Hi, we've got a job from an integrator that equips one rescue training site. They need a remotely driven tracked robot with an arm, for rescue and survey drills in damaged buildings: drive in, look around, pick things up. Two a year. It has to pass a 600 mm gap, and in transport stay within 1.1 m long, 800 mm high and 70 kg. It climbs stairs of 35 degrees with 180 mm risers, does at least 0.4 m/s on the flat, and keeps 20 mm under the belly. Sooner or later it'll come down with its whole weight on one stone, and that mustn't reach the batteries. Expect dust, grit and dripping water, but no wading.

The arm lifts 1 kg at 650 mm from the axis it slews on, covers 270 degrees and reaches the floor in front. The operator needs to see both the way ahead and what's being gripped. Supply is 24 V, two hours at 200 W average, charged without opening the robot. If someone hits the stop button or the radio drops out, it stays put on the stairs and the arm doesn't come down. They also want a full-size pistol shape on the arm's mount for demonstrations. It must be a solid dummy: no bore, nothing that moves.

We're building it in a technical school's metal workshop, with students and one instructor, so it must go together in units on a bench. No single tool or mould may cost more than about 300 euros. Aim for 14,000 euros a robot in bought parts, material and outside work.

**Design reasoning**

**1. Loads from the stairs and the floor**

I size everything at the 70 kg limit. On 35° the weight pulls back with 70 × 9.81 × sin 35° = 394 N; with drag I allow 480 N. The arm's worst case is 1 kg held level at full reach. Two robots a year and the tool limit rule out castings and large moulds, so this is a machine of plate, bar, folded sheet and bought drives.

**2. Getting over a 180 mm riser**

Plain tracks fail: their axles stand 89 mm above the ground, so the riser meets them above the axle. Larger wheels would raise the whole robot. I add four short tracked flippers outside the main tracks. Tilted 60°, a flipper stands on its lower end and lifts its pivot to 89 + 146 × sin 60° = 215 mm, with its upper end higher still.

Flippers hinged at one end reach further. With the same 292 mm between their axles, though, the robot would be 1,270 mm long when they lie level, and two on one side cannot both fold inward. Hinged at their middles they give 978 mm, and they turn fully with 37 mm between neighbours, or 24 mm once their chains are fully taken up. Width over the hub caps is 524 mm.

**3. Chain with pads, not a moulded belt**

A rubber belt needs a mould far beyond 300 euros. Bought 08B-1 chain with wings carries short aluminium channels with glued rubber pads. There are 274 pads in two lengths, so two small moulds serve all of them. The rubber stands 3.5 mm over the channel's lips. The price is open chains and riveted carriers: opening a track means cutting off a pad and drilling out two rivets. Left open, the flippers' outer sides would draw fingers in; perforated 2 mm guard plates cover them, 1.5 mm outside the pads.

Apart from the motors' bought steel sprockets, sprockets and guides are 6 mm 7075 plate, anodised black. Their teeth and ramps are chamfered to catch a chain that runs out of line.

**4. Track drive**

The stairs need 480 / 2 × 0.0688 = 16.5 N m a side. A 14 N m planetary motor through 11:21 teeth gives about 25 N m after losses, with a 55 N m peak. At 67 rpm, 34 teeth of 12.7 mm make 0.48 m/s. One motor drives the right rear axle and the other the left front one, which leaves room for both; each track passes the drive to its second axle.

The hollow C45 axles run in two 35 × 55 × 10 bearings each. Counted as a tube of only 31/26 mm, an axle carries 19 MPa at 55 N m. Split hubs, screwed to the axle sprockets, are pinched onto the axle's flats, so reversing has no play to hammer.

**5. Turning the flippers**

The worst lift stands on the inner tips of one pair and the outer ends of the other: 70 × 9.81 × 400/508 × 0.146 = 79 N m. One drive per flipper would add two worm drives of over 2 kg each, and their price. Instead a 20 mm shaft through both hollow axles turns each pair together.

The worm drive gives 25 N m, so a 16:64 spur stage raises it to about 90 N m. That still suffices with the centre of mass 55 mm off the middle. The worm locks itself, and its clutch slips at about 135 N m at the flippers. The gears are hardened 42CrMo4.

**6. Belly and batteries**

The belly plate is 5 mm 6061 and lies 24 mm above the ground. The side plates beside it are cut level at 21 mm; as full ovals they would leave only 14. The cut leaves 78 − 68 = 10 mm open between their edges and the main tracks' carriers, enough for a fingertip, so the main switch must be off before anyone reaches under the hull. Under the whole robot on one stone I estimate 0.7 mm of give; the packs lie on 6 mm of compressed foam, which takes that up. Two 22.2 V, 10 Ah packs hold 444 Wh, or 2.2 h at 200 W. They charge through a capped socket. For replacement the plate comes out downward, so the robot must stand on blocks.

**7. Slewing the arm**

A 55 × 120 × 15 crossed roller bearing takes weight and tilt in one unit. Loose leads would have only 64 mm of height to twist in: 154° there is 2,400° per metre, far too much for cable. A capsule slip ring in the neck removes the twist. The arm's driver and the radio receiver ride on the turret, so only supplies and slow signals cross.

The turret turns ±150° to its switches and ±154° to a stop. Its drive gives 10 N m, and a friction clutch slips at about 20 N m, so a knock on the arm spares the worm.

**8. Shoulder and elbow**

With estimated link masses, full reach needs 9.81 × (1 × 0.73 + 0.5 × 0.64 + 1.4 × 0.39 + 1.6 × 0.11) = 17 N m at the shoulder. A geared motor on the joint would need another 47:1 behind a 0.45 N m motor, and a brake. A Tr10x2 screw inside each folded channel does both jobs: about 508 N at the nut on a lever of at least 42 mm gives 21 N m, and the screw locks itself. Two thrust bearings take its force; a profile rail takes the side load of the links. Each joint has 120° of travel.

**9. Wrist and jaws**

The pitch servo carries 9.81 × 0.177 = 1.7 N m from the load and about 0.4 from the head, against 2.5 rated. The roll servo carries 0.8 N m of load against 1.2, and two bearings keep the head's weight off it. Geared fingers press with 2.2 / 2 / 0.042 = 26 N each. Both cameras sit on the head: with the head upright one looks ahead, and the other watches the jaws.

**10. Making**

- Laser-cut plate, drilled and tapped in jigs: hull sides, deck, flipper bars and guards, arm plates.
- Laser-cut and folded 5052: floors, covers, arm channels. Arm pivots are reamed after folding, so that they line up.
- Turned bar: axles, housings, end hubs, posts and gear blanks, whose teeth are hobbed. Bearing seats are bored.
- Milled: turret top, arm base, screw-bearing blocks, carriages.
- Moulded rubber: track pads and jaws.
- Printed PA12: hood, holder and the solid dummy. None needs a tool.
- Bought: motors, servos, chains, bearings, rails, screws, slip ring, packs, drivers, radio, cameras.

**11. Assembly and service**

1. Build each side plate with its axles, and each drive set on its bulkhead; join them.
2. Join the sides with floors, bars and noses; raise the belly plate with its packs.
3. Fit guides and close the main chains.
4. Build the flippers on their axles, close their chains and screw on their guards, then rivet the carriers and glue the pads.
5. Build turret and slip ring on the deck; fit deck, tray and cover.
6. Pin on the arm links, then the wrist; lay the leads with loops at the joints.
7. Fit hood, holder and dummy. Home the axes and try the stop circuit on blocks.

Eccentric end axles, slotted guides and sliding motors take up chain wear. The flippers' guards come off for turning the end axles.

**12. Check against the brief**

- 600 mm gap: met, 524 mm.
- Length 1.1 m: met, 978 mm, or 991 with the flipper chains fully taken up.
- Height 800 mm: met, 717 mm with the forearm level and the head upright.
- 70 kg: to be tested. The working figure is 56 kg; a tally by groups comes nearer 64.
- Stairs: force and tip height suffice; grip to be tested.
- 0.4 m/s: met, 0.48.
- 20 mm under the belly: met, 89 − 68 = 21 under the side plates' lower edges and 24 under the belly plate. This holds until the pads have worn by 1 mm; then they must be renewed. One stone: missed, and to be tested as a drop: a fall of 6² / (2 × 0.7) − 6 = 20 mm already uses up the foam, so the plate must be stiffened. The 2 mm floor edges that it bears on must then take the harder blow, and have to be worked out with it.
- 1 kg at 650 mm: met, 727 mm from the slewing axis. On a 35° slope, slewing at full reach takes 17 × sin 35° = 10 N m, all that the drive has; fold the arm first.
- 270°: met, 300° between switches.
- Floor in front: met only between the level front flippers, which leave about 350 mm clear. The jaws touch it up to about 470 mm ahead of the robot's middle, beyond nose and tracks, but not beyond the flippers, which reach 489 mm. Whether this is enough is a question for the integrator.
- Both views: the jaws, met. The way ahead is seen only with the head upright, so it is missed while the arm grips something in front. A fixed camera on the front deck, with its own transmitter, must show it. A place that sees past the arm, and an aerial that the turret doesn't shade, have to be worked out.
- 24 V and closed charging: met; the packs' nominal voltage is 22.2 V, at which the track speed is reckoned.
- Two hours at 200 W: missed, and to be tested. 2.2 h would drain new packs completely, so the reserve that must stay in them uses up the margin: a fifth leaves 444 × 0.8 / 200 = 1.8 h. Packs of 12 Ah would give 2.1 h while new; their room must be found, and they must be replaced once a timed run falls short of two hours.
- Stop: worms and screws hold flippers, turret, shoulder and elbow. A lost radio must cut the drives too, which isn't shown yet: the controller has to end its pulse to the contactor's latch when the receiver reports the loss. This must be programmed, then tried with the operator's radio off. Track brakes are to be tested on stairs. Missed at the wrist, which goes limp and may drop its load. The wrist and jaw servos need self-locking gears or power-off brakes, whose mass the shoulder must carry, and the pitch servo too, which has only 0.4 N m to spare.
- Dust and drips: to be tested. The axle bearings are sealed, but chains and the arm's screw bearings are open, and the hull is not watertight. Facing up, the nose ports would let drips in; they face 45° down, which leaves 10° when that end is raised on the stairs. The screw bearings need seals, and the hull's other openings drip edges.
- Solid dummy: met, one printed piece with a 198 mm slide, no barrel bore and nothing that moves; only two screw holes cross its grip.
- Units on a bench: met, sides, drive sets, packs, deck, arm links and head are each built aside.
- Tools under 300 euros and 14,000 euros a robot: not costed. The three rubber moulds, the jigs, the parts list and the outside work must be priced before release. Pads on bought chain, one drive per flipper pair and plate construction serve these aims.

Wide objects meet tilted jaws, since the fingers swing. Crossed vees in the rubber help, but this needs a trial.

Open points, not yet in the model that follows:
- Holding up its release: wrist and jaw locks, belly plate with its floor edges, packs, front camera, the cut-off at a lost radio, prices.
- Before the drip test: seals and drip edges.

design.py (build123d, millimetres) builds the pieces and their assembly, and ends with product, the parts list, where each made piece names the folder of its shop programs. Its other words: bodies: what moves as one, the first standing still; joins: how the copies of a body hold; joints: a tree, each at 0 in the pose drawn; flexible: thin and springy; stops: copies that meet at the end of a range; loops: pins that close a linkage; couples: gears, screws, belts and cables; cables: drawn only; order: each copy with the way it comes from, and how far; show: about six seconds of the product at work; set: formed after fitting; yearly: how many are made in a year; spec: the ratings, loads, sizes and flows of such a product; drives: what moves each axis; tools: tool points with their payload; tolerances: datums, sizes and fits that matter, by piece. Part 1 of 5:

FILE: design.py
"""Tracked rescue and survey robot: two main tracks, four centre-pivot flippers, a turret and a screw-driven arm."""
import math
from collections import defaultdict
from functools import cache

from build123d import *


# ---- Standard parts
PITCH = {2: 0.4, 2.5: 0.45, 3: 0.5, 4: 0.7, 5: 0.8, 6: 1, 12: 1.25, 14: 1}  # ISO 261 coarse threads, and the fine ones of the clutch nut and the lead nuts
CLEAR = {2: 2.4, 2.5: 2.9, 3: 3.4, 4: 4.5, 5: 5.5, 6: 6.6}  # ISO 273 clearance holes
CAP_HEAD = {2: (3.8, 1.5), 2.5: (4.5, 2), 3: (5.5, 2.5), 4: (7, 3), 5: (8.5, 4), 6: (10, 5)}  # ISO 4762: head, key
BUTTON_HEAD = {3: (5.7, 1.65, 2), 4: (7.6, 2.2, 2.5), 5: (9.5, 2.75, 3), 6: (10.5, 3.3, 4)}  # ISO 7380: head, height, key
SUNK_HEAD = 2.24  # ISO 10642: head over thread diameter
WASHER = {2.5: (2.7, 6, 0.5), 4: (4.3, 12, 1), 5: (5.3, 10, 1), 6: (6.4, 12, 1.6)}  # ISO 7089; that for M4 is the large one, ISO 7093
LOCK_NUT = {3: (5.5, 2.4, 4), 4: (7, 3.2, 5), 5: (8, 4.7, 6.2)}  # ISO 10511: across flats, hexagon, height
CLINCH_HOLE = 5.4  # self-clinching nut M4
BEARINGS = {"6907": (35, 55, 10), "6807": (35, 47, 7), "6903": (17, 30, 7), "6801": (12, 21, 5), "6800": (10, 19, 5)}  # ISO 15
THRUST_BEARING = (6, 14, 5)  # F6-14M
SEAT_FIT, SMALL_SEAT_FIT = 0.02, 0.01  # outer rings are pressed into aluminium, N7: from 30 across, and below
CLIP_T, CLIP_GROOVE, CLIP_SLOT = 1.5, 33, 1.6  # DIN 471, 35 x 1.5
KEY, KEY_SEAT, KEY_WAY = 6, 3.5, 2.8  # DIN 6885 for a 20 shaft: width, depth in shaft and in hub
WORM_KEY, WORM_KEY_SEAT, WORM_KEY_WAY = 5, 3, 2.3  # the same for a 14 shaft
EDGE = 0.5  # lead-in chamfer of turned pieces

# ---- Chain, ISO 606 08B-1, with K1 wings on the tracks
LINK, ROLLER, LINK_IN, LINK_MID, LINK_PLATE, LINK_H, LINK_PIN, LINK_W = 12.7, 8.51, 7.75, 11.3, 1.5, 11.8, 4.45, 17
WING_H, WING_W, WING_REACH, WING_HOLES, RIVET_D = 8.9, 11, 19, 25.4, 4
TRACK_TEETH, TRANSFER_TEETH, MOTOR_TEETH = 34, 21, 11
MAIN_PITCHES, FLIPPER_PITCHES, DRIVE_LINKS = 40, 23, 36  # between sprocket centres
RIVET_HEAD, RIVET_CROWN, RIVET_BULB, RIVET_TAIL = 8.4, 1.7, 5.8, 5.6  # blind rivet ISO 15979, set from the tread side
SPROCKET_T, SPROCKET_BORE, SPROCKET_BOLTS = 6, 40, 52  # the chain floats 0.9 each way on the plate, and has 1.5 or more beside it
RELIEF, RELIEF_ANGLE = 1.2, 30  # side chamfer of the teeth and of the guides' ramps: they catch a chain that comes 2.1 out of line
RELIEF_H = RELIEF / math.tan(math.radians(RELIEF_ANGLE))
CARRIER_W, CARRIER_H, CARRIER_T = 25, 8, 1.5  # stock channel, riveted square against a 0.4 feeler; the rubber stands 3.5 over its lips
PAD_H, PAD_CROWN, MAIN_PAD_L, FLIPPER_PAD_L = 10, 1.5, 58, 70


def pitch_radius(teeth):
    return LINK / 2 / math.sin(math.pi / teeth)


def tip_radius(teeth):
    return pitch_radius(teeth) + 0.2 * LINK - 6 / teeth


AXLE_X = MAIN_PITCHES * LINK / 2
END_X = FLIPPER_PITCHES * LINK / 2  # flipper pivot to each end axle
AXLE_Z = pitch_radius(TRACK_TEETH) + WING_H + CARRIER_T + PAD_H

# ---- Hull. Each side is laid out with x along it, y up from the axles and z outward from the middle of the robot.
OVAL_R = 75  # side plates and perforated plates
SIDE_IN, SIDE_T, SIDE_FOOT = 106, 6, 68  # the side plates are cut level this far below the axles, 21 above the ground
SIDE_OUT = SIDE_IN + SIDE_T
NOSE_R, NOSE_T, NOSE_TAIL = 62, 2, 20
NOSE_SCREWS, NOSE_PORTS, NOSE_PORT_D, NOSE_PORT_ANGLE = (-60, 0, 60), (33, 0, -60), 14, 135  # from the top: the ports face down, even with their end raised 35 degrees
FLOOR_T, FLOOR_FLANGE, FLOOR_SCREW_Y, FLOOR_SCREWS = 2, 20, -47, (-200, -110, 110, 200)
FLOOR_FROM, BELLY_L, BELLY_T, BELLY_X, BELLY_SCREWS = 92, 216, 5, 100, (-80, 0, 80)  # the packs come out downward on a belly plate, which gives 0.7 under the whole robot on one stone
FLOOR_Y = NOSE_T - NOSE_R
CROSS_W, CROSS_T, CROSS_SCREWS = 20, 8, (-5, 5)
CROSS_X, CROSS_Y = AXLE_X - CROSS_W / 2, NOSE_R - NOSE_T - CROSS_T / 2
STRIP_X, STRIP_Y, STRIP_SIZE = 232, (NOSE_R + OVAL_R) / 2, (8, 12)  # closes the slot between nose and deck
GAUZE_T, GAUZE_ANGLE, GAUZE_RIM = 0.5, 24, 12  # behind the nose's ports
DECK_L, DECK_T, DECK_SCREWS = 516, 3, (-244, -222, -185, -95, 0, 95, 185, 222, 244)
DECK_SEAM, DECK_GAP, DECK_PLUGS, PLUG_D = 215, 0.4, [(200, -16), (170, -61)], 10  # the front end is a lid of its own
DECK_Z = AXLE_Z + OVAL_R
DECK_TOP = DECK_Z + DECK_T
HATCH = (-122, 186, 140)  # middle, length and width of the opening under the tray
COVER_TOP, COVER_W, COVER_T, COVER_FRONT, COVER_KNEE, COVER_REAR = 214, 210, 1.5, -5, -239, -257
COVER_POSTS = [(x, y) for x in (-222, -25) for y in (-92, 92)]
DISC_X, DISC_D, DISC_T = -118, 72, 1
POST_D = 10

# ---- Axles and main tracks
AXLE_D, AXLE_FLATS, AXLE_BORE, BUSH_D, BUSH_L, HUB_FLANGE = 35, 31, 25, 26, 20, 62  # one bush an axle, so each flipper shaft lies in two
HOUSING_D, HOUSING_FLANGE, HOUSING_BOLTS, HOUSING_IN, HOUSING_OUT, HOUSING_T = 65, 90, 78, 88, 132, 6
DRIVE_Z, MAIN_Z, TRANSFER_Z, FLIPPER_Z = 77.5, 143, 199.5, 217  # middle planes of the four chains
AXLE_IN, AXLE_OUT, AXLE_SHOULDER, BUSH_Z = 64, 213, 180, 182  # the bush lies inboard of the split hub
SPLIT_D, SPLIT_T, SPLIT_PLAY, SPLIT_SLIT, SPLIT_FLAT, SPLIT_CORNER = 66, 10, 0.05, 4, 22.4, 3  # hub that is pinched on the axle's flats
SPLIT_ANGLES, SPLIT_SINK, PINCH_X, PINCH_SEAT, PINCH_FILLET = (80, 120, 240, 280), (9.5, 5.2), 22.5, (14, 18), 4  # its screws into the sprocket, and the one across its slit
GUARD_Z, GUARD_T, GUARD_FIELD, GUARD_PITCH = 169.5, 1.5, (30, 132, 52), 12  # outer plate of the main track
GUIDE_L, GUIDE_H, GUIDE_RAMP, GUIDE_Y, GUIDE_SCREWS = 400, 14, (20, 8), 48, (-150, 0, 150)
GUIDE_POST, GUIDE_NECK, GUIDE_NECK_L, GUIDE_LEG = 16, 10, 12, 20
GUIDE_LIFT = 32  # raising the upper guide takes up 13 of chain; then an offset link shortens the loop by one pitch
GUIDE_EDGE = pitch_radius(TRACK_TEETH) - ROLLER / 2 - 0.2  # where the rollers run
PERFORATION, PERFORATION_PITCH, PERFORATION_RIM = 5, 9, 13

# ---- Drives in the hull
BULKHEAD_IN, BULKHEAD_T, STRUT_D, BULKHEAD_WINDOW, BULKHEAD_HOLE = 51, 10, 16, (137, -25, 40, 18), (33, 26)
BULKHEAD_OUT = BULKHEAD_IN + BULKHEAD_T
BULKHEAD_OUTLINE = [(-21, -15), (54, -42), (176, -42), (176, 73), (100, 73), (54, 42), (-21, 15)]  # from the driven axle
BULKHEAD_STRUTS = [(76, 19), (108, -31), (166, -31), (166, 62)]  # all 14 or more from the chain's runs
DRIVE_SLOPE, TAKE_UP = 14, (-0.5, 6.5)  # of the drive chain; the motor slides along it, which takes up 13 of chain or 2.8 %
MOTOR_PLATE_D, MOTOR_PLATE_T, MOTOR_EAR, MOTOR_CLAMPS = 66, 6, 6, [(-2, -38), (-2, 38), (44, 0)]  # from the motor, along and across the chain
DRIVE_MOTOR_D, DRIVE_MOTOR_L, DRIVE_PILOT, DRIVE_BOLTS, DRIVE_SHAFT = 60, 160, 36, 48, 12
WORM_D, WORM_W, WORM_DROP, WORM_L, WORM_MOTOR_D, WORM_BOLTS, WORM_BORE, WORM_SLEEVE = 75, 56, 30, 122, 48, 65, 14, 25  # worm gearbox of size 030
WORM_FACE, WORM_SPACER, WORM_ANGLES, LIMITER_D, LIMITER_L = 27, 12, (-90, 0, 90), 50, 14  # it stands on three spacers, with a slip clutch on its back
LIFT_MODULE, LIFT_TEETH, LIFT_PINION, LIFT_SHIFT = 1.5, 64, 16, 0.3  # spur stage from the worm drive's 25 N m to the flippers' 90
LIFT_Z, LIFT_T, LIFT_HUB, LIFT_BUSH = 31, 18, 36, 23  # 300 MPa at the teeth's roots, and 470 when the clutch slips
LIFT_RIM, LIFT_WEB, LIFT_HOLES = 80, 6, (20, 58, 6)  # the gear is recessed and holed to save weight
LIFT_CENTRES = LIFT_MODULE * (LIFT_TEETH + LIFT_PINION) / 2
SHAFT_D, SHAFT_PLAY, HUB_KEY_L = 20, 0.05, 32  # two keys a hub: 75 MPa on their flanks if one flipper takes all 90 N m
LIFT_HUB_Z, WORM_BACK = LIFT_Z + LIFT_WEB - HUB_KEY_L, WORM_FACE - WORM_W
PINION_FACE, PINION_END, WORM_KEY_Z, END_WASHER = LIFT_Z - 1, WORM_BACK - 0.1, 9, (6.4, 18, 1.6)  # a washer ISO 7093 on its end keeps the pinion in the worm drive's sleeve, with 0.1 of play
PINION_JOURNAL, PINION_BUSH = 12, 14  # its far end floats in a plain bush: 13 MPa at 16 rpm

# ---- Flippers
INNER_Z, BAR_T, OUTER_Z, MESH_T = 180.5, 8, 230, 1.5
BAR_L, BAR_H, BAR_SLOT, BAR_SLOT_X, BAR_BEVEL = 336, 48, (90, 20), 85, 1
BAR_PINHOLES = [(x, y) for x in (-164, -124, 124, 164) for y in (-19, 19)]
INNER_L, INNER_DISC, INNER_BOLTS = 360, 128, 110
MESH_END_SCREWS = [(x, y) for x in (-171, 171) for y in (-17, 17)]
BLOCK_L, BLOCK_H, BLOCK_T, BLOCK_BOLTS, BLOCK_SINK = 74, 60, 12, (56, 30), (11, 6)
BLOCK_PINHOLES, FLANGE_SIZE, FLANGE_WAIST, FLANGE_T = (62, 50), (70, 43), 18, OUTER_Z - FLIPPER_Z - SPROCKET_T / 2
SHOE_L, SHOE_H, SHOE_KNEE, SHOE_WINDOW = 180, 12, 82, (26, 26, 60)  # guide of the flipper's ground run
BOSS_D, BOSS_T, CAP_D, CAP_T = 47, 8, 35, 4
BLOCK_Z = OUTER_Z + BAR_T
BOSS_Z, BOSS_SPIGOT = BLOCK_Z + BLOCK_T, 2  # the spigot is screwed tight against the shaft's end
SHAFT_END, HUB_KEY_Z = BOSS_Z - BOSS_SPIGOT, OUTER_Z + 1
SCREEN_R, SCREEN_T, SCREEN_POST, SCREEN_Z = 80, 2, 8, FLIPPER_Z + FLIPPER_PAD_L / 2 + 1.5  # outer guard: it overlaps the carriers, so that no gap over 5 opens when the chain is taken up
END_COLLAR, END_STEP, END_HUB_IN, END_HUB_OUT, END_PLAY = 28, (21, 0.5), 196, 224, 0.2
TOMMY_D, TOMMY_DEPTH, TOMMY_Z = 3.1, 6.5, 227.3  # a 3 mm pin passes between the outer bar and the sprocket's screws into the collar
ECCENTRIC = 3.25  # half a turn takes up 13 of chain: the driven axle sets the transfer chain, then the idler the track; after that an offset link shortens the track by one pitch
END_SCREW_X = END_X + ECCENTRIC

# ---- Turret
TURRET_X, TURRET_YAW, TURRET_FRONT = 58, -52, 122
TOP_T, SKIRT_T, SKIRT_SCREWS, PILLAR_D = 15, 2, (12, 100), 14
TOP_Z = COVER_TOP - TOP_T
PILLARS = [(x, y) for x in (-46, 46) for y in (-86, 86)]
SLEW_D, SLEW_OD, SLEW_H, SLEW_INNER_BOLTS, SLEW_OUTER_BOLTS, SLEW_SINK, SLEW_TRACK = 55, 120, 15, 65, 105, 7, 85  # crossed roller bearing
SLEW_Z = COVER_TOP - SLEW_SINK
NECK_FLANGE, NECK_T, NECK_WAIST, NECK_PILOT, HARNESS_D, GEAR_BOLTS = 75, 3, 50, 30, 24, 42
TABLE_Z, TABLE_T = SLEW_Z + SLEW_H + NECK_T, 6
BASE_Z, BASE_L, BASE_T, BASE_SCREWS = TABLE_Z + TABLE_T, 112, 15, (-36, 5, 45)
SLEW_MODULE, SLEW_TEETH, SLEW_PINION, SLEW_GEAR_Z, SLEW_GEAR_T = 1.5, 60, 20, 176, 8
CLUTCH_Z, CLUTCH_D, CLUTCH_FLANGE, CLUTCH_SEAT, CLUTCH_THREAD, CLUTCH_FLAT = 168, 26, 6.5, 14, 12, 5.2  # slip clutch of the pinion
CLUTCH_STEPS, CLUTCH_FLAT_Z, CLUTCH_POCKET, SLEW_SHAFT, SLEW_FLAT = (19, 29, 35.5), 17, 6, 8, 3  # ends of its seat, thread and journal; the motor's shaft
LINING_T, PINION_T, CLUTCH_PLATE_T, CLUTCH_NUT = 1, 9, 2, (18, 6)  # thin nut ISO 4035
DISC_SPRING, DISC_FREE, DISC_SQUEEZE = (12.2, 25, 1.5), 2.05, 0.14  # DIN 2093 A: its 1050 N let the pinion slip at 6.7 N m, which is 20 at the turret
SLEW_CENTRES = SLEW_MODULE * (SLEW_TEETH + SLEW_PINION) / 2
SLEW_MOTOR_HOLES = [(x, y) for x in (-35, 13) for y in (-15, 15)]  # worm gear motor 58 x 40
TURRET_SWING, TURRET_END = 150, 154  # from straight ahead to the limit switches and to the stop
PEG_R, PEG_D, LUG_T, LUG_REACH, LUG_SCREWS = 37, 6, 6, (30, 43), [(-35.5, -5.5), (-35.5, 5.5)]  # a screw head under the gear meets a lug on the deck
STOP_AT, STOP_D, SWITCH_Y, SWITCH_D, PANEL_Z = (195, 35), 16, -58, 12, 183  # the stop button stands upright on the front deck
SLIP_D, SLIP_L, SLIP_PLAY, SLIP_SHOULDER, SLIP_CORE = 25, 57, 0.1, 22, (18, 5)  # capsule slip ring, whose case turns with the neck; its core's diameter, and the case's end walls
STUB_D, STUB_FLATS, STUB_L, STUB_FLOAT, STUB_RING = 13, 10, 13, 0.4, 7  # the core's stub floats in a slot of the deck, which keeps it from turning
SLIP_Z, SLIP_SCREW_Z = BASE_Z - SLIP_L, (SLEW_GEAR_Z + SLEW_GEAR_T + TOP_Z) / 2  # a key reaches its set screw between the gear and the turret top
NECK_LEADS, NECK_RING, SEAL_T = (4.5, 2.5, 2.5, 2, 2, 1.5, 2.5), 15, 2  # the slip ring's leads, each through its own hole in a seal that turns with them
NECK_SPIGOT, SEAL_SQUEEZE = 4, 0.4  # the arm base presses the seal on the neck's end
SEAL_SEAT = NECK_SPIGOT + SEAL_T - SEAL_SQUEEZE
CHARGE_Y, CHARGE_D, CHARGE_BACK, CHARGE_FRONT, CAP_THREAD = -26, 16, 12, 11.5, 5  # GX16 socket

# ---- Arm. The turret's plane has x forward and y up; each channel has x along it, y toward its web and z across.
SHOULDER, UPPER_ANGLE, SHOULDER_FOLD, ELBOW_FOLD = (-2, 308), 128.5, 68, 51.5  # fold: between a channel and its crank
FOLD_MIN, FOLD_MAX = 30, 150  # all the travel that the channel has room for
CRANK, ROD_L, ROD_Y = 92, 171, -54  # of both slider cranks
ELBOW = (280, 40)  # on the upper arm
ANCHOR = (ELBOW[0] - CRANK, ELBOW[1])
CHANNEL_W, CHANNEL_T, WEB_Y = 76, 3, 21
CHANNEL_HEEL = [(21, -16), (-7, -16), (-16, -7), (-16, 5), (0, 15), (0, WEB_Y)]
UPPER_OUTLINE = [(297, WEB_Y), (297, -37), (246, -37), (229, -1), (138, -1), (122, -27), (95, -27), (68, -1), (35, -1), *CHANNEL_HEEL]
FORE_OUTLINE = [(289, WEB_Y), (289, -23), (238, -23), (212, 4), (138, 4), (114, -23), (92, -23), (64, 4), (35, 4), *CHANNEL_HEEL]
CHEEK_IN, CHEEK_T = CHANNEL_W / 2 + 1, 4  # pedestal, gusset and anchor plates
CHEEK_OUT = CHEEK_IN + CHEEK_T
PEDESTAL_OUTLINE = [(-132, BASE_Z), (54, BASE_Z), (54, 246), (-8, 246), (33, 292), (33, 329), (-22, 329), (-60, 300), (-132, 300)]
GUSSET_OUTLINE = [(274, -37), (297, -37), (304, 42), (299, 52), (260, 52), (260, 11), (274, 11)]
GUSSET_BOLTS = [(289, -30), (285, -18), (290, -5)]
ANCHOR_OUTLINE, ANCHOR_BOLTS, ANCHOR_HOLES = [(172, -3), (206, -3), (204, 62), (175, 62)], [(193, 6), (179, 6)], [(198, 55), (179, 25)]
PIN_D, PIN_PLAY, PIVOT_BUSH, PIVOT_FLANGE, PIVOT_FLANGE_T, PIVOT_TUBE = 10, 0.05, 12, 18, 0.9, (16, 2.5)
ROD_W, ROD_T, ROD_HEAD, ROD_EYE, ROD_BOLTS, ROD_CAP_T, CROSS_PIN_D = 10, 4, (27, 17), (21, 16), 35, 5, 12
ROD_SET = {"shoulder": (0, 0), "elbow": (6, 100)}  # offset of a link's shank, and the angle of its head
ROD_IN = CHANNEL_W / 2 - ROD_T
SCREW_Y, SCREW_D, SCREW_LEAD, SCREW_END, NUT_D, JOURNAL_L = -7, 10, 2, 300, 14, 19.5  # Tr10x2, ISO 2904
ARM_MOTOR_D, ARM_MOTOR_L, ARM_MOTOR_BOLTS, ARM_MOTOR_SHAFT = 28, 68, 22, 6
THRUST_X, THRUST_L, THRUST_H, TRUNNION_X, THRUST_BORE, THRUST_WEB, COUPLING_L = 76, 30, 23, 100, 10, 3, 14  # bearing block of the lead screw
SCREW_L, SCREW_TAP = SCREW_END - THRUST_X - THRUST_L, 10  # a washer on its end stops the nut, 1 beyond the limit switch; the block's screws do so at the rear
THRUST_SEAT, ARM_MOTOR_PILOT, COUPLING_ROOM = THRUST_BEARING[1] + 0.1, 16, 18
RAIL_X, RAIL_L, RAIL_W, RAIL_H, RAIL_PITCH = 97.5, 210, 12, 8, 25  # miniature profile rail 12; the block stays on it from stop to stop
RAIL_HOLES = [RAIL_X + 5 + k * RAIL_PITCH for k in range(RAIL_L // RAIL_PITCH + 1)]
UPPER_TONGUE, FORE_TONGUE = 20, 56  # width of each web where it runs on under the rail's end
RUNNER_L, RUNNER_H, RUNNER_HOLES = 45.4, 13, (20, 20)  # the long block: the links tip it with 16 N m of the 36 that it bears
CARRIAGE_X, CARRIAGE_L, CARRIAGE_W, CARRIAGE_LEG, CARRIAGE_FOOT, CARRIAGE_EYE = 32, 26, 28, 12, -17, 12  # from the cross pin
CARRIAGE_TOP = WEB_Y - CHANNEL_T - RUNNER_H
LANE, CLIPS = -23, {"shoulder": (50, 135, 270), "elbow": (110, 175, 260)}  # where the leads run along each web, and their clips
FLAG_T, FLAG_REAR, FLAG_FRONT, FLAG_HOLES = 2, 25, 31, [(28.5, 1.5), (35.5, 1.5)]  # steel tongue on the carriage
LIMIT_Z, LIMIT_BEYOND = 22, 0.5  # inductive switches on the web, 1.5 from the tongue
UPPER_FLANGE_HOLE, UPPER_PINHOLE, UPPER_WEB_HOLES = (258, -6), (267, -6), [(x, s * z) for x, z in ((72, 16), (104, 24)) for s in (-1, 1)]
TIE_W, TIE_T, TIE_HOLE, UPPER_TIES, FORE_TIES = 3.6, 1, 4.5, (157, 167), (167,)  # cable ties round the leads and the near flange
UPPER_TIE = [(-15.6, 21.5), (-35, 21.5), (-38.5, 18), (-38.5, -1.5), (-34.5, -1.5), (-34.5, 10), (-15.6, 10)]  # z and y of each tie's middle line
FORE_TIE = [(19, 25.8), (31, 25.8), (38.5, 19), (38.5, 3.5), (34.5, 3.5), (34.5, 14.5), (31.5, 17.5), (19, 17.5)]

# ---- Wrist and head
WRIST = (330, -14)  # on the forearm
FORK_X, FORK_FRONT, FORK_Y, FORK_BOLTS, WRIST_T = 270, 311, (-21, 14), [(280, 4), (280, -12)], 3
SERVO_SIZE, SERVO_END, SERVO_FACE, HORN_D, HORN_H, HORN_BOLTS = (28, 46, 36), 12, -13, 20, 6, 13
SERVO_HOLES = [(x, y) for x in (-10, 10) for y in (15, 28)]
BRACKET_BOLTS = [(y, z) for y in (-2, 13) for z in (-3, 13)]  # y, z from the pitch axis
SHELF_Y, ROLL_X, ROLL_HUB_D, ROLL_BOLTS, HEAD_Y = 41, 15, 22, 8.4, 61
ROLL_FOOT, ROLL_STEP, ROLL_BLOCK, ROLL_BLOCK_X, ROLL_RELIEF = 4.5, (14, 0.5), (38, 34, 10), -1.5, 17  # two 6801 carry the head, not its servo
MINI_SIZE, MINI_END, MINI_COLLAR, MINI_SQUARE = (40, 20, 30), 10, 3.2, 4.5
MINI_HOLES = [(x, y) for x in (12, 21) for y in (-6.5, 6.5)]
HEAD_W, HEAD_T, HEAD_REAR, HEAD_FRONT, HEAD_H, LID_T = 50, 2, -49, 26, 29, 3
HEAD_SIDE_HOLES, HEAD_PINHOLES = [(-20, 8), (-1, 8)], [(-31, 7), (14, 7)]
GRIP_MODULE, GRIP_TEETH, GRIP_PINION, GRIP_T, FINGER_X, FINGER_POST, FINGER_PIN = 0.6, 36, 18, 5, -38, 8, 5
FINGER_Y = GRIP_MODULE * GRIP_TEETH / 2
GRIP_X = FINGER_X + GRIP_MODULE * (GRIP_TEETH + GRIP_PINION) / 2
FINGER_W, FINGER_T, FINGER_ROOT, FINGER_DOWELS, FINGER_SWING = 8, 3, 19, 6.5, 36  # the round root passes 0.7 clear of the pinion's tips
FINGER_CLOCK, PINION_CLOCK = 90 / GRIP_TEETH, 90 / GRIP_PINION  # a quarter pitch, so that two like gears mesh with the fingers even
FINGER_PATH = [(0, 1.5), (16, 1.5), (36, 27), (42, 50), (42, 78)]
SLEEVE_W, SLEEVE_L, SLEEVE_CAP, SLEEVE_VEE, SLEEVE_LAND = 24, 28, 2, 5, 2  # rubber jaws with two crossed vees, which hold a bar either way
SLEEVE_H, SLEEVE_Z = FINGER_W / 2 + FINGER_Y - 0.1, FINGER_PATH[-1][1] + SLEEVE_CAP - SLEEVE_L / 2
GRIP_CAMERA, GRIP_CAMERA_AT, GRIP_CAMERA_TILT, GRIP_CAMERA_SCREWS = (14, 12), (-40, 16), 25, (-3, 3)  # on the head's far side, aimed at the jaws
STALK_T, STALK_PATH, CAMERA, CAMERA_Y = 2, [(-6, 1), (12, 1), (28, 21), (28, 48)], 22, 36

HOOD_W, HOOD_L, HOOD_Z, HOOD_REAR_TOP, HOOD_FRONT_TOP, HOOD_WALL, HOOD_LEDGE, BACK_T = 120, 55, 232, 334, 308, 2.5, 280, 3
HOOD_SCREWS = [(y, z) for y in (-53, 53) for z in (241, 300)]
ARM_DRIVER_Z, AERIAL_Z, REAR_AERIAL_Z, BACK_SCREWS, BACK_PORT = 302, 282, 80, (-15, 15), (256, 64, 14)
DUMMY_AT, DUMMY_TILT, DUMMY_Z, SLIDE_L, SLIDE_H, SLIDE_W, GRIP_W = (-101, 341), 7.5, 88, 198, 21, 23, 30
DUMMY_GRIP = [(-3, -25), (-29, -100), (32, -100), (58, -25)]
HOLDER_OUTLINE = [(-131, 219), (-25, 219), (-25, 296), (-62, 294), (-101, 304), (-103, 316), (-114, 318), (-135, 316)]
HOLDER_IN, HOLDER_OUT = 68, 109
HOLDER_SCREWS, CLAMP_SCREWS, CLAMP_SIZE = [(-124, 291), (-124, 238), (-53, 238)], [(-87, 276), (-65, 276)], (40, 25, 20)

# ---- Electrics
PACK, PACK_X, FOAM_T, FOAM_SQUEEZE, CLAMP_T = (64, 165, 55), 34.5, 5, 1.5, 3
CRADLE_T, CRADLE_WALL, PACK_PORT = 8, 4, (0, 50)  # foam round the packs
CUSHION_T, CUSHION_SQUEEZE, CUSHION_STRIP = 8, 2, 18  # foam under them; its strips seal the belly plate to the side plates
CRADLE_W = 2 * (PACK_X + CRADLE_WALL) + PACK[0]
FLOOR_Z = AXLE_Z + FLOOR_Y
FLOOR_TOP, PACK_Z = FLOOR_Z + FLOOR_T, FLOOR_Z + CUSHION_T - CUSHION_SQUEEZE
POST_X, POST_Y, POST_SIDE = 45, 93, (77, -45)  # 5.5 clear of the packs
PACK_POSTS = [(x, y) for x in (-POST_X, POST_X) for y in (-POST_Y, POST_Y)] + [(s * POST_SIDE[0], s * POST_SIDE[1]) for s in (-1, 1)]
CLAMP_Z = PACK_Z + PACK[2] + FOAM_T - FOAM_SQUEEZE
TRAY_SIZE, TRAY_T, TRAY_SLOT = (222, 168), 3, (-141, 140, 16)
TRAY_SCREWS, TRAY_PORT = [(x, s * y) for x, y in ((TRAY_SLOT[0], 78), (-17, 20)) for s in (-1, 1)], (-49, 22)
GROMMETS = {10: 7, 20: 15, 30: 24}  # hole and bore, for a 3 mm panel
SWITCH_PORT, CHARGE_PORT, WEB_PORT = (79, SWITCH_Y), (110, CHARGE_Y), (48, 12)
DECK_PORTS = {20: [SWITCH_PORT], 10: [CHARGE_PORT]}
MODULES = {"Power driver": (80, 70, 26), "Small driver": (56, 40, 16), "Converter": (64, 36, 20), "Receiver": (44, 24, 12), "Contactor": (70, 44, 44), "Fuse holder": (76, 28, 22), "Branch fuses": (60, 24, 16)}
ON_TRAY = [("Power driver", -190, -44, -90), ("Power driver", -190, 44, -90), ("Small driver", -100, 20, 180), ("Converter", -98, 63, 180)]
ON_CLAMP = [("Contactor", 0, -48, 180), ("Fuse holder", 0, 4, 0), ("Fuse holder", 0, 84, 180), ("Branch fuses", 0, -84, 0)]
RECEIVER_Y, RECEIVER_Z = 44, 270.5  # it turns with its aerials, so that no coax crosses the turret's joint
IN_HOOD = [("Small driver", 0, ARM_DRIVER_Z, 180), ("Receiver", RECEIVER_Y, RECEIVER_Z, 90)]
BOARD_AT, BOARD_SIZE, BOARD_T, BOARD_LIFT = (-80, -43), (104, 76), 1.6, 5
BOARD_HOLES = [(x * (BOARD_SIZE[0] / 2 - 4), y * (BOARD_SIZE[1] / 2 - 4)) for x in (-1, 1) for y in (-1, 1)]
SOCKETS = {"supply": (-38, 30), "coil": (-28, 30), "stop": (-15.8, 30), "turret": (-1, 30), "radio": (14, 30), "arm": (29, 30), "servos": (43, 22), "tracks": (-35, -12), "flippers": (-35, 8), "video": (-34, -26)}  # JST VH, XH and PH

# ---- Turned pieces: (diameter, from, to) along the axis, outside and inside
MAIN_FACE, TRANSFER_FACE, FLIPPER_FACE = MAIN_Z - SPROCKET_T / 2, TRANSFER_Z + SPROCKET_T / 2, FLIPPER_Z - SPROCKET_T / 2
INNER_FACE = INNER_Z + BAR_T
AXLE_GROOVE = HOUSING_IN - CLIP_SLOT
AXLE_FLAT_SPANS = [(AXLE_IN, DRIVE_Z + SPROCKET_T / 2), (TRANSFER_Z - SPROCKET_T / 2, AXLE_OUT)]
LIFT_KEY_Z = LIFT_HUB_Z + HUB_KEY_L / 2
SHAFT_KEYS = (-HUB_KEY_Z, LIFT_KEY_Z, HUB_KEY_Z)  # a pair at each
END_BORE, END_SEAT, END_WIDTH = BEARINGS["6903"]
ROLL_JOURNAL = ROLL_FOOT + ROLL_STEP[1]
SPIGOT = SPROCKET_BORE - 0.2
TURNED = {
    "housing": ([(HOUSING_D, HOUSING_IN, SIDE_OUT), (HOUSING_FLANGE, SIDE_OUT, SIDE_OUT + HOUSING_T), (HOUSING_D, SIDE_OUT + HOUSING_T, HOUSING_OUT)],
                [(55 - SEAT_FIT, HOUSING_IN, HOUSING_IN + 10), (50, HOUSING_IN + 10, HOUSING_OUT - 10), (55 - SEAT_FIT, HOUSING_OUT - 10, HOUSING_OUT)]),  # seats of two 6907
    "hollow_axle": ([(AXLE_D, AXLE_IN, HOUSING_OUT), (SPIGOT, HOUSING_OUT, HOUSING_OUT + 1), (HUB_FLANGE, HOUSING_OUT + 1, MAIN_FACE), (SPIGOT, MAIN_FACE, MAIN_FACE + SPROCKET_T + 1), (38, MAIN_FACE + SPROCKET_T + 1, AXLE_SHOULDER), (AXLE_D, AXLE_SHOULDER, AXLE_OUT)],
                    [(AXLE_BORE, AXLE_IN, BUSH_Z), (BUSH_D, BUSH_Z, AXLE_OUT)]),
    "flipper_shaft": ([(SHAFT_D - SHAFT_PLAY, -SHAFT_END, SHAFT_END)], []),
    "flipper_gear": ([(LIFT_HUB, LIFT_HUB_Z, LIFT_Z), (LIFT_MODULE * (LIFT_TEETH + 2 - 2 * LIFT_SHIFT), LIFT_Z, LIFT_Z + LIFT_T)],
                     [(SHAFT_D, LIFT_HUB_Z, LIFT_Z + LIFT_WEB), (LIFT_RIM, LIFT_Z + LIFT_WEB, LIFT_Z + LIFT_T)]),
    "flipper_pinion": ([(WORM_BORE - 0.02, PINION_END, PINION_FACE), (LIFT_MODULE * (LIFT_PINION + 2 + 2 * LIFT_SHIFT), PINION_FACE, BULKHEAD_IN - 1),
                        (PINION_JOURNAL - 0.03, BULKHEAD_IN - 1, BULKHEAD_OUT)], []),
    "worm_spacer": ([(WORM_SPACER, WORM_FACE, BULKHEAD_IN)], [(CLEAR[6], WORM_FACE, BULKHEAD_IN)]),
    "end_hub": ([(SPIGOT, END_HUB_IN, TRANSFER_FACE), (HUB_FLANGE, TRANSFER_FACE, FLIPPER_FACE), (SPIGOT, FLIPPER_FACE, END_HUB_OUT)],
                [(END_SEAT - SEAT_FIT, END_HUB_IN, END_HUB_IN + END_WIDTH), (END_SEAT - 3, END_HUB_IN + END_WIDTH, END_HUB_OUT - END_WIDTH), (END_SEAT - SEAT_FIT, END_HUB_OUT - END_WIDTH, END_HUB_OUT)]),  # seats of two 6903
    "end_axle": ([(END_BORE, INNER_FACE, END_HUB_OUT), (END_STEP[0], END_HUB_OUT, END_HUB_OUT + END_STEP[1]), (END_COLLAR, END_HUB_OUT + END_STEP[1], OUTER_Z)], []),
    "end_sleeve": ([(END_BORE + 4, INNER_FACE + END_PLAY, END_HUB_IN)], [(END_BORE + 0.2, INNER_FACE + END_PLAY, END_HUB_IN)]),  # the screws clamp the axle, not its bearings
    "end_spacer": ([(END_BORE + 4, END_HUB_IN + END_WIDTH, END_HUB_OUT - END_WIDTH)], [(END_BORE + 0.2, END_HUB_IN + END_WIDTH, END_HUB_OUT - END_WIDTH)]),
    "axle_spacer": ([(AXLE_D + 5, HOUSING_IN + 10, HOUSING_OUT - 10)], [(AXLE_D + 0.2, HOUSING_IN + 10, HOUSING_OUT - 10)]),
    "guide_spacer": ([(GUIDE_POST, SIDE_OUT, MAIN_FACE), (GUIDE_NECK, MAIN_FACE, MAIN_FACE + GUIDE_NECK_L)], []),
    "guard_spacer": ([(GUIDE_POST - 1, MAIN_FACE + SPROCKET_T, GUARD_Z)], [(GUIDE_NECK + 0.2, MAIN_FACE + SPROCKET_T, MAIN_FACE + GUIDE_NECK_L + 1), (CLEAR[6], MAIN_FACE + GUIDE_NECK_L + 1, GUARD_Z)]),
    "bulkhead_strut": ([(STRUT_D, 0, SIDE_IN - BULKHEAD_OUT)], []),
    "turret_pillar": ([(PILLAR_D, 0, TOP_Z - DECK_TOP)], []),
    "hub_boss": ([(SHAFT_D - 0.1, -BOSS_SPIGOT, 0), (BOSS_D, 0, BOSS_T)], [(CLEAR[6], -BOSS_SPIGOT, BOSS_T)]),
    "hub_cap": ([(CAP_D, 0, CAP_T)], []),
    "guard_post": ([(SCREEN_POST, 0, SCREEN_Z - BLOCK_Z)], [(CLEAR[3], 0, SCREEN_Z - BLOCK_Z)]),
    "pack_post": ([(POST_D, 0, CLAMP_Z - FLOOR_Z)], []),
    "cover_post": ([(POST_D, 0, COVER_TOP - COVER_T - DECK_TOP)], []),
    "turret_neck": ([(NECK_PILOT - 0.04, SLEW_GEAR_Z + 3, SLEW_GEAR_Z + SLEW_GEAR_T), (NECK_WAIST, SLEW_GEAR_Z + SLEW_GEAR_T, SLEW_Z), (SLEW_D - 0.04, SLEW_Z, TABLE_Z - NECK_T), (NECK_FLANGE, TABLE_Z - NECK_T, TABLE_Z), (NECK_PILOT - 0.3, TABLE_Z, BASE_Z + NECK_SPIGOT)],
                    [(SLIP_D, SLEW_GEAR_Z + 3, BASE_Z), (SLIP_SHOULDER, BASE_Z, BASE_Z + NECK_SPIGOT)]),  # seat of a 25 mm capsule slip ring
    "turret_gear": ([(SLEW_MODULE * (SLEW_TEETH + 2), 0, SLEW_GEAR_T)], [(NECK_PILOT, 0, SLEW_GEAR_T)]),
    "turret_pinion": ([(SLEW_MODULE * (SLEW_PINION + 2), 0, PINION_T)], [(CLUTCH_SEAT, 0, PINION_T)]),
    "clutch_hub": ([(CLUTCH_D, 0, CLUTCH_FLANGE), (CLUTCH_SEAT - PIN_PLAY, CLUTCH_FLANGE, CLUTCH_STEPS[0]), (CLUTCH_THREAD, *CLUTCH_STEPS[:2]), (PIN_D - PIN_PLAY, *CLUTCH_STEPS[1:])],
                   [(2 * SLEW_FLAT - 0.2, 0, CLUTCH_STEPS[2])]),  # the bore is the broach's pilot
    "pivot_pin": ([(PIN_D - PIN_PLAY, -CHEEK_OUT, CHEEK_OUT)], []),
    "cross_pin": ([(PIN_D, -CHEEK_OUT, -CHANNEL_W / 2), (CROSS_PIN_D - PIN_PLAY, -CHANNEL_W / 2, CHANNEL_W / 2), (PIN_D, CHANNEL_W / 2, CHEEK_OUT)], []),
    "roll_hub": ([(ROLL_HUB_D, 0, ROLL_FOOT), (ROLL_STEP[0], ROLL_FOOT, ROLL_JOURNAL), (BEARINGS["6801"][0], ROLL_JOURNAL, HEAD_Y - MINI_COLLAR - SHELF_Y - WRIST_T)], []),
    "finger_post": ([(FINGER_POST, 0, MINI_SIZE[2]), (FINGER_PIN - PIN_PLAY, MINI_SIZE[2], MINI_SIZE[2] + LID_T + GRIP_T + FINGER_T + 0.2)], []),
    "finger_gear": ([(GRIP_MODULE * (GRIP_TEETH + 2), 0, GRIP_T)], [(FINGER_PIN, 0, GRIP_T)]),
    "grip_pinion": ([(GRIP_MODULE * (GRIP_PINION + 2), 0, GRIP_T)], []),
}
END_TAPS = {"flipper_shaft": (6, 14), "guide_spacer": (6, 13), "bulkhead_strut": (6, 12), "turret_pillar": (5, 11.5), "pack_post": (4, 10), "cover_post": (4, 10), "pivot_pin": (6, 12), "cross_pin": (6, 12), "finger_post": (3, 8)}  # thread and depth, both ends
TUBES = {"pivot_tube": (*PIVOT_TUBE, 2 * ROD_IN - 0.4)}  # diameter, wall, length
BACKLASH = 0.08  # of a module, on each gear

SUB, BOTH = Mode.SUBTRACT, Mode.INTERSECT
UP, DOWN = (Align.CENTER, Align.CENTER, Align.MIN), (Align.CENTER, Align.CENTER, Align.MAX)


# ======== Shared features
def polar(r, angle):
    return r * math.cos(math.radians(angle)), r * math.sin(math.radians(angle))


def circle_of(diameter, count=4, start=45):
    return [polar(diameter / 2, start + 360 * k / count) for k in range(count)]


def grid(x, y):
    return [(i * x / 2, j * y / 2) for i in (-1, 1) for j in (-1, 1)]


def facing(point, way):
    """A place whose z axis points along way."""
    return Plane(point, z_dir=way).location


def holes(d, points):
    """Round holes in the open sketch."""
    with Locations(*points):
        Circle(d / 2, mode=SUB)


def drill(d, places, depth=None):
    """Holes in the open part, down the z axis of each place."""
    with Locations(*places):
        Cylinder(d / 2, depth or 1000, align=DOWN if depth else Align.CENTER, mode=SUB)


def revolved(points):
    """A solid of revolution about z from (radius, z) points."""
    with BuildPart() as solid:
        with BuildSketch(Plane.XZ):
            Polygon(*points, align=None)
        revolve(axis=Axis.Z)
    return solid.part


def tap_drill_depth(d, depth):
    return depth + 3 * PITCH[d]


def tap(d, depth, places):
    """Blind tapped holes: the thread, the tap drill beyond it and the drill's point."""
    core, deep = (d - PITCH[d]) / 2, tap_drill_depth(d, depth)
    tool = revolved([(0, 0), (d / 2, 0), (d / 2, -depth), (core, -depth), (core, -deep), (0, -deep - 0.6 * core)])
    with Locations(*places):
        add(tool, mode=SUB)


def blind_hole(d, depth, places):
    with Locations(*places):
        add(revolved([(0, 0), (d / 2, 0), (d / 2, -depth), (0, -depth - 0.3 * d)]), mode=SUB)


def countersink(d, places, depth):
    r, head = CLEAR[d] / 2, SUNK_HEAD * d / 2
    tool = revolved([(0, 0), (head, 0), (r, r - head), (r, -depth), (0, -depth)])
    with Locations(*places):
        add(tool, mode=SUB)


def contour(steps, inside=False):
    """The (radius, z) line of a stepped shaft or bore, with a lead-in on each open edge."""
    way, points = (1 if inside else -1), []
    for k, (d, z0, z1) in enumerate(steps):
        for z, other, turn in ((z0, k - 1, 1), (z1, k + 1, -1)):
            drop = way * (steps[other][0] - d) / 2 if 0 <= other < len(steps) else 9
            c = 0 if drop < 2 or z1 - z0 < 2 else EDGE if d > 8 else 0.3
            points += [(d / 2 + way * c, z), (d / 2, z + turn * c)][::turn] if c else [(d / 2, z)]
    return points

def turned(name):
    """The lathe work of a piece, in the open part."""
    outside, inside = TURNED[name]
    z0, z1 = outside[0][1], outside[-1][2]
    add(revolved(contour(outside) + (contour(inside, True)[::-1] or [(0, z1), (0, z0)])))
    if name in END_TAPS:
        tap(*END_TAPS[name], [facing((0, 0, z0), (0, 0, -1)), Pos(0, 0, z1)])


def outline(points, radius=2):
    """A plate's outline with its corners rounded."""
    with BuildSketch() as plate:
        Polygon(*points, align=None)
        fillet(plate.vertices(), radius)
    return plate.sketch


def bent(path, t):
    """The section of a sheet bent along path (its middle line), with an inside radius of one thickness."""
    with BuildSketch() as section:
        with BuildLine() as middle:
            FilletPolyline(*path, radius=1.5 * t)
        line = middle.wire()
        ways = [line.tangent_at(0), line.tangent_at(1)]
        sides = []
        for s in (-t / 2, t / 2):
            for edge in line.order_edges():
                at = [edge.position_at(u) + edge.tangent_at(u).cross(Vector(0, 0, s)) for u in (0, 0.5, 1)]
                sides.append(Edge.make_line(at[0], at[2]) if edge.geom_type == GeomType.LINE else Edge.make_three_point_arc(*at))
        ends = [Edge.make_line(line @ u - way.cross(Vector(0, 0, t / 2)), line @ u + way.cross(Vector(0, 0, t / 2))) for u, way in enumerate(ways)]
        add(Face(Wire(sides + ends)), mode=Mode.REPLACE)
    return section.sketch


def u_path(width, web, tip, t):
    """Middle line of a U: its outside width, the level of its web's outer face and that of its legs' tips."""
    middle = web + math.copysign(t / 2, tip - web)
    return [(t / 2 - width / 2, tip), (t / 2 - width / 2, middle), (width / 2 - t / 2, middle), (width / 2 - t / 2, tip)]


def staggered(pitch, reach, height):
    rows = int(height / (pitch * 0.866))
    return [((i + j % 2 / 2) * pitch, j * pitch * 0.866) for j in range(-rows, rows + 1) for i in range(-int(reach / pitch) - 1, int(reach / pitch) + 1)]


def perforated(blank, points):
    face = blank.face()
    return Face(face.outer_wire(), [*face.inner_wires(), *(Wire.make_circle(PERFORATION / 2, Plane((x, y, 0))) for x, y in points)])


def toothed(teeth):
    """ISO 606 sprocket outline, with a roller seat on +y. The seats are the standard's widest, which leaves each loop about 1 mm of slack."""
    r, seat = pitch_radius(teeth), 0.505 * ROLLER + 0.069 * ROLLER ** (1 / 3)
    top, half, flank = tip_radius(teeth), math.radians(66 - 45 / teeth), 0.12 * ROLLER * (teeth + 2)
    root = Vector(seat * math.sin(half), r - seat * math.cos(half))
    centre = Vector((seat + flank) * math.sin(half), r - (seat + flank) * math.cos(half))
    turn = math.atan2(centre.Y, centre.X) + math.acos((centre.length ** 2 + top ** 2 - flank ** 2) / (2 * centre.length * top))
    tip = Vector(top * math.cos(turn), top * math.sin(turn))
    waist = centre + ((root + tip) / 2 - centre).normalized() * flank
    left = [Vector(-p.X, p.Y) for p in (root, waist, tip)]
    gap = [Edge.make_three_point_arc(*left[::-1]), Edge.make_three_point_arc(left[0], (0, r - seat), root), Edge.make_three_point_arc(root, waist, tip),
           Edge.make_line(tip, left[2].rotate(Axis.Z, -360 / teeth))]
    return Face(Wire([edge.rotate(Axis.Z, -360 * k / teeth) for k in range(teeth) for edge in gap]))


def relieve_teeth(teeth):
    """Chamfers both sides of the open sprocket's tips."""
    foot, beyond = tip_radius(teeth) - RELIEF_H, tip_radius(teeth) + RELIEF_H
    add(revolved([(0, 0), (foot, 0), (beyond, 2 * RELIEF), (beyond, SPROCKET_T - 2 * RELIEF), (foot, SPROCKET_T), (0, SPROCKET_T)]), mode=BOTH)


def ramps(length, edge):
    """The two ramps at the ends of a guide whose running edge lies at y = edge, each with the metal on its left."""
    run, drop = GUIDE_RAMP
    side = math.copysign(1, edge)
    foot, top = Vector(side * length / 2, edge - side * drop), Vector(side * (length / 2 - run), edge)
    return [(foot, top), (Vector(-top.X, top.Y), Vector(-foot.X, foot.Y))]


def relieve_ramps(length, edge):
    """Chamfers both sides of the open guide's ramps."""
    for a, b in ramps(length, edge):
        way = (b - a).normalized()
        with BuildSketch(Plane((a + b) / 2, x_dir=(-way.Y, way.X, 0), z_dir=way)) as corners:
            for face, inward in ((0, 1), (SPROCKET_T, -1)):
                Polygon(*[(0, face), (RELIEF_H, face), (0, face + inward * RELIEF)][::inward], align=None)
        extrude(corners.sketch, amount=GUIDE_RAMP[0], both=True, mode=SUB)


def gear_gaps(module, teeth, shift):
    """The gaps between involute teeth of 20 degrees, with a tooth on +x."""
    r = module * teeth / 2
    base, root, tip = r * math.cos(math.radians(20)), r + (shift - 1.25) * module, r + (shift + 1.05) * module
    involute = lambda radius: math.degrees(math.tan(a := math.acos(base / radius)) - a)
    half = lambda radius: 90 / teeth + math.degrees((BACKLASH / 2 - shift * math.tan(math.radians(20))) * module / r) - involute(r) + involute(max(radius, base))
    start = max(base, root)
    low, mid, high = [[polar(radius, 180 / teeth + s * half(radius)) for s in (-1, 1)] for radius in (start, (start + tip) / 2, tip)]
    foot = [polar(root, 180 / teeth + s * half(root)) for s in (-1, 1)]
    edges = [Edge.make_three_point_arc(low[s], mid[s], high[s]) for s in (0, 1)] + [Edge.make_line(*foot), Edge.make_three_point_arc(high[0], polar(tip, 180 / teeth), high[1])]
    edges += [Edge.make_line(foot[s], low[s]) for s in (0, 1) if root < base]
    return [Face(Wire(edges)).rotate(Axis.Z, 360 * k / teeth) for k in range(teeth)]


def cut_teeth(module, teeth, z, width, shift=0):
    extrude([Pos(0, 0, z) * gap for gap in gear_gaps(module, teeth, shift)], amount=width, dir=(0, 0, 1), mode=SUB)


def keyway(play=0):
    """A hub's bore for the flipper shaft with its two keyways, in the open sketch."""
    Circle(SHAFT_D / 2 + play, mode=SUB)
    Rectangle(KEY + 2 * play, SHAFT_D + 2 * (KEY_WAY + play), mode=SUB)


def flatted(d, flat):
    """A circle with one flat, which lies at x = flat."""
    with BuildSketch() as section:
        Circle(d / 2)
        with Locations((flat, 0)):
            Rectangle(d, d, align=(Align.MIN, Align.CENTER), mode=SUB)
    return section.sketch


def axle_section(play):
    """The hollow axle at its two flats."""
    with BuildSketch() as section:
        Circle((AXLE_D + play) / 2)
        Rectangle(2 * AXLE_D, AXLE_FLATS + play, mode=BOTH)
    return section.sketch


def stub_section(play):
    """The slip ring's stub, with its two flats."""
    with BuildSketch() as section:
        Circle((STUB_D + play) / 2)
        Rectangle(2 * STUB_D, STUB_FLATS + play, mode=BOTH)
    return section.sketch


def chain_run(n1, n2, centres):
    """Slope of the runs, and the lengths in pitches of one run and of the wrap on the second sprocket."""
    slope = math.asin((pitch_radius(n1) - pitch_radius(n2)) / centres)
    return math.degrees(slope), centres * math.cos(slope) / LINK, n2 * (0.5 - slope / math.pi)


def chain_pins(n1, n2, centres, start=0):
    """The pins of a loop, clockwise from the top of the first sprocket; the second one lies on +x."""
    a, run, wrap = chain_run(n1, n2, centres)
    r1, r2, far, pins = pitch_radius(n1), pitch_radius(n2), Vector(centres, 0), []
    for k in range(round(2 * run + wrap + n1 * (0.5 + a / 180))):
        s = k + start
        if s < run:
            pins.append(Vector(polar(r1, 90 - a)) + Vector(polar(s * LINK, -a)))
        elif s < run + wrap:
            pins.append(far + Vector(polar(r2, 90 - a - (s - run) * 360 / n2)))
        elif s < 2 * run + wrap:
            pins.append(far + Vector(polar(r2, a - 90)) - Vector(polar((s - run - wrap) * LINK, a)))
        else:
            pins.append(Vector(polar(r1, a - 90 - (s - 2 * run - wrap) * 360 / n1)))
    return pins


def heading(p, q):
    return math.degrees(math.atan2(q[1] - p[1], q[0] - p[0]))


def chain_links(pins):
    """Each link's place: x along it, y outward."""
    return [Location((p + q) / 2, (0, 0, heading(tuple(p), tuple(q)))) for p, q in zip(pins, pins[1:] + pins[:1])]


def drive_centres():
    """The distance at which the drive chain closes."""
    centres = 100
    for _ in range(20):
        a, run, wrap = chain_run(TRANSFER_TEETH, MOTOR_TEETH, centres)
        centres += (DRIVE_LINKS - 2 * run - wrap - TRANSFER_TEETH * (0.5 + a / 180)) * LINK / 2
    return centres


def carriage_at(fold):
    """Where the cross pin stands along its channel at that fold."""
    x, y = polar(CRANK, -fold)
    return x + math.sqrt(ROD_L ** 2 - (y - ROD_Y) ** 2)


def module_holes(name, x=0, y=0, turn=0):
    length, width, _ = MODULES[name]
    points = grid(length - 8, width - 8) if width > 30 else [(4 - length / 2, 0), (length / 2 - 4, 0)]
    return [(x + j, y + i) if turn % 180 else (x + i, y + j) for i, j in points]


DRIVE_CENTRES = drive_centres()
DRIVE_AT = polar(DRIVE_CENTRES, DRIVE_SLOPE)
DRIVE_PINS = chain_pins(TRANSFER_TEETH, MOTOR_TEETH, DRIVE_CENTRES, (DRIVE_SLOPE - chain_run(TRANSFER_TEETH, MOTOR_TEETH, DRIVE_CENTRES)[0]) * TRANSFER_TEETH / 360 % 1)
MAIN_PINS, FLIPPER_PINS = chain_pins(TRACK_TEETH, TRACK_TEETH, 2 * AXLE_X), chain_pins(TRACK_TEETH, TRACK_TEETH, 2 * END_X)
MOTOR_BED = Pos(*DRIVE_AT) * Rot(0, 0, DRIVE_SLOPE)
WORM_SCREWS = [(LIFT_CENTRES + x, y) for x, y in (polar(WORM_BOLTS / 2, angle) for angle in WORM_ANGLES)]
SPLIT_SCREWS = [polar(SPROCKET_BOLTS / 2, angle) for angle in SPLIT_ANGLES]
TRAY_TAPS = [p for module in ON_TRAY for p in module_holes(*module)] + [(BOARD_AT[0] + x, BOARD_AT[1] + y) for x, y in BOARD_HOLES]
BELLY_POINTS = [(x, y) for x in (-BELLY_X, BELLY_X) for y in BELLY_SCREWS]
LIMITS = [(round(carriage_at(FOLD_MAX) + FLAG_REAR - LIMIT_BEYOND, 1), LIMIT_Z), (round(carriage_at(FOLD_MIN) + FLAG_FRONT + LIMIT_BEYOND, 1), LIMIT_Z)]
GUIDE_POINTS = [(x, y) for x in GUIDE_SCREWS for y in (-GUIDE_Y, GUIDE_Y)]
MESH_SCREWS = circle_of(INNER_BOLTS, 8, 22.5) + MESH_END_SCREWS
SIDE_SCREWS = [(x + i, CROSS_Y) for x in (-CROSS_X, CROSS_X) for i in CROSS_SCREWS] + [(-STRIP_X, STRIP_Y), (STRIP_X, STRIP_Y)]
NOSE_POINTS = [(x, y) for x in (-CROSS_X, CROSS_X) for y in NOSE_SCREWS]
DECK_POINTS = [(x, y * (SIDE_IN + SIDE_T / 2)) for x in DECK_SCREWS for y in (-1, 1)]
CRANK_PIN = tuple(Vector(SHOULDER) + Vector(polar(CRANK, UPPER_ANGLE + SHOULDER_FOLD)))[:2]
GRIP_HOLES = [(GRIP_X - y, x - FINGER_Y) for x, y in MINI_HOLES]
FINGER_AT = [(FINGER_X, -FINGER_Y), (FINGER_X, FINGER_Y)]
TOP_REAR, TOP_FRONT, TOP_W = COVER_FRONT + 0.5 - TURRET_X, TURRET_FRONT - SKIRT_T - TURRET_X, COVER_W - 2 * SKIRT_T
SKIRT_Z = COVER_TOP - TOP_T / 2
END_SCREWS = [(-END_SCREW_X, 0), (END_SCREW_X, 0)]
TURRET_LIMITS = [(*polar(PEG_R + CAP_HEAD[PEG_D][0] / 2 + 6, s * TURRET_SWING), s * TURRET_SWING + 90) for s in (-1, 1)]  # x, y and turn of each switch
NECK_WAYS = circle_of(NECK_RING, len(NECK_LEADS), 0)
STUB_WAYS = [(0, 0), *circle_of(STUB_RING, len(NECK_LEADS) - 1)]
ROLL_SCREWS = [p for p in MINI_HOLES + GRIP_HOLES if abs(p[0] - ROLL_BLOCK_X) < ROLL_BLOCK[0] / 2]  # servo screws that also hold the roll block
GRIP_CAMERA_SEAT = Pos(GRIP_CAMERA_AT[0], (HEAD_W + GRIP_CAMERA[0]) / 2, GRIP_CAMERA_AT[1]) * Rot(0, -GRIP_CAMERA_TILT, 0)


# ======== Hull
def make_side_plate():
    with BuildPart() as plate:
        with BuildSketch():
            SlotCenterToCenter(2 * AXLE_X, 2 * OVAL_R)
            with Locations((0, -SIDE_FOOT)):
                Rectangle(2 * (AXLE_X + OVAL_R), OVAL_R, align=(Align.CENTER, Align.MAX), mode=SUB)
            for x in (-AXLE_X, AXLE_X):
                holes(HOUSING_D + 0.2, [(x, 0)])
                holes(5, [(x + i, j) for i, j in circle_of(HOUSING_BOLTS)])
            holes(CLEAR[6], [(x - AXLE_X, y) for x, y in BULKHEAD_STRUTS])
            holes(CLEAR[4], [(x, FLOOR_SCREW_Y) for x in FLOOR_SCREWS] + SIDE_SCREWS)
        extrude(amount=SIDE_T)
        countersink(6, [facing((x, y, 0), (0, 0, -1)) for x, y in GUIDE_POINTS], SIDE_T)
        tap(3, 8, [facing((x, OVAL_R, SIDE_T / 2), (0, 1, 0)) for x in DECK_SCREWS])
    return plate.part


def make_floor():
    """One end's half."""
    with BuildPart() as floor:
        extrude(Plane.YZ.offset(FLOOR_FROM) * bent(u_path(2 * SIDE_IN, 0, FLOOR_FLANGE, FLOOR_T), FLOOR_T), amount=AXLE_X - FLOOR_FROM, dir=(1, 0, 0))
        drill(CLINCH_HOLE, [facing((x, 0, FLOOR_SCREW_Y - FLOOR_Y), (0, 1, 0)) for x in FLOOR_SCREWS])
        drill(CLINCH_HOLE, NOSE_POINTS + BELLY_POINTS)
    return floor.part


def make_belly_plate():
    with BuildPart() as plate:
        with BuildSketch():
            RectangleRounded(BELLY_L, 2 * SIDE_IN - 1, 3)
        extrude(amount=BELLY_T)
        countersink(4, [facing((x, y, 0), (0, 0, -1)) for x, y in PACK_POSTS + BELLY_POINTS], BELLY_T)
    return plate.part


def make_end_strip():
    with BuildPart() as strip:
        Box(STRIP_SIZE[0], 2 * SIDE_IN, STRIP_SIZE[1])
        tap(4, 12, [facing((0, s * SIDE_IN, 0), (0, s, 0)) for s in (-1, 1)])
    return strip.part


def make_nose():
    """Rolled round the axle; x points into the hull."""
    with BuildPart() as nose:
        with BuildSketch(Plane.XZ):
            Circle(NOSE_R)
            Circle(NOSE_R - NOSE_T, mode=SUB)
            Rectangle(NOSE_R, 2 * NOSE_R, align=(Align.MIN, Align.CENTER), mode=SUB)
            with Locations((NOSE_TAIL / 2, NOSE_R - NOSE_T / 2), (NOSE_TAIL / 2, NOSE_T / 2 - NOSE_R)):
                Rectangle(NOSE_TAIL, NOSE_T)
        extrude(amount=SIDE_IN - 0.4, both=True)
        drill(CLEAR[4], [(AXLE_X - CROSS_X, y) for y in NOSE_SCREWS])
        x, z = polar(NOSE_R + 1, 90 + NOSE_PORT_ANGLE)
        drill(NOSE_PORT_D, [facing((x, y, z), (x, 0, z)) for y in NOSE_PORTS], 3 * NOSE_T)
    return nose.part


def make_cross_bar():
    with BuildPart() as bar:
        Box(CROSS_W, 2 * SIDE_IN, CROSS_T)
        drill(4, [(0, y) for y in NOSE_SCREWS])
        tap(4, 12, [facing((x, s * SIDE_IN, 0), (0, s, 0)) for x in CROSS_SCREWS for s in (-1, 1)])
    return bar.part
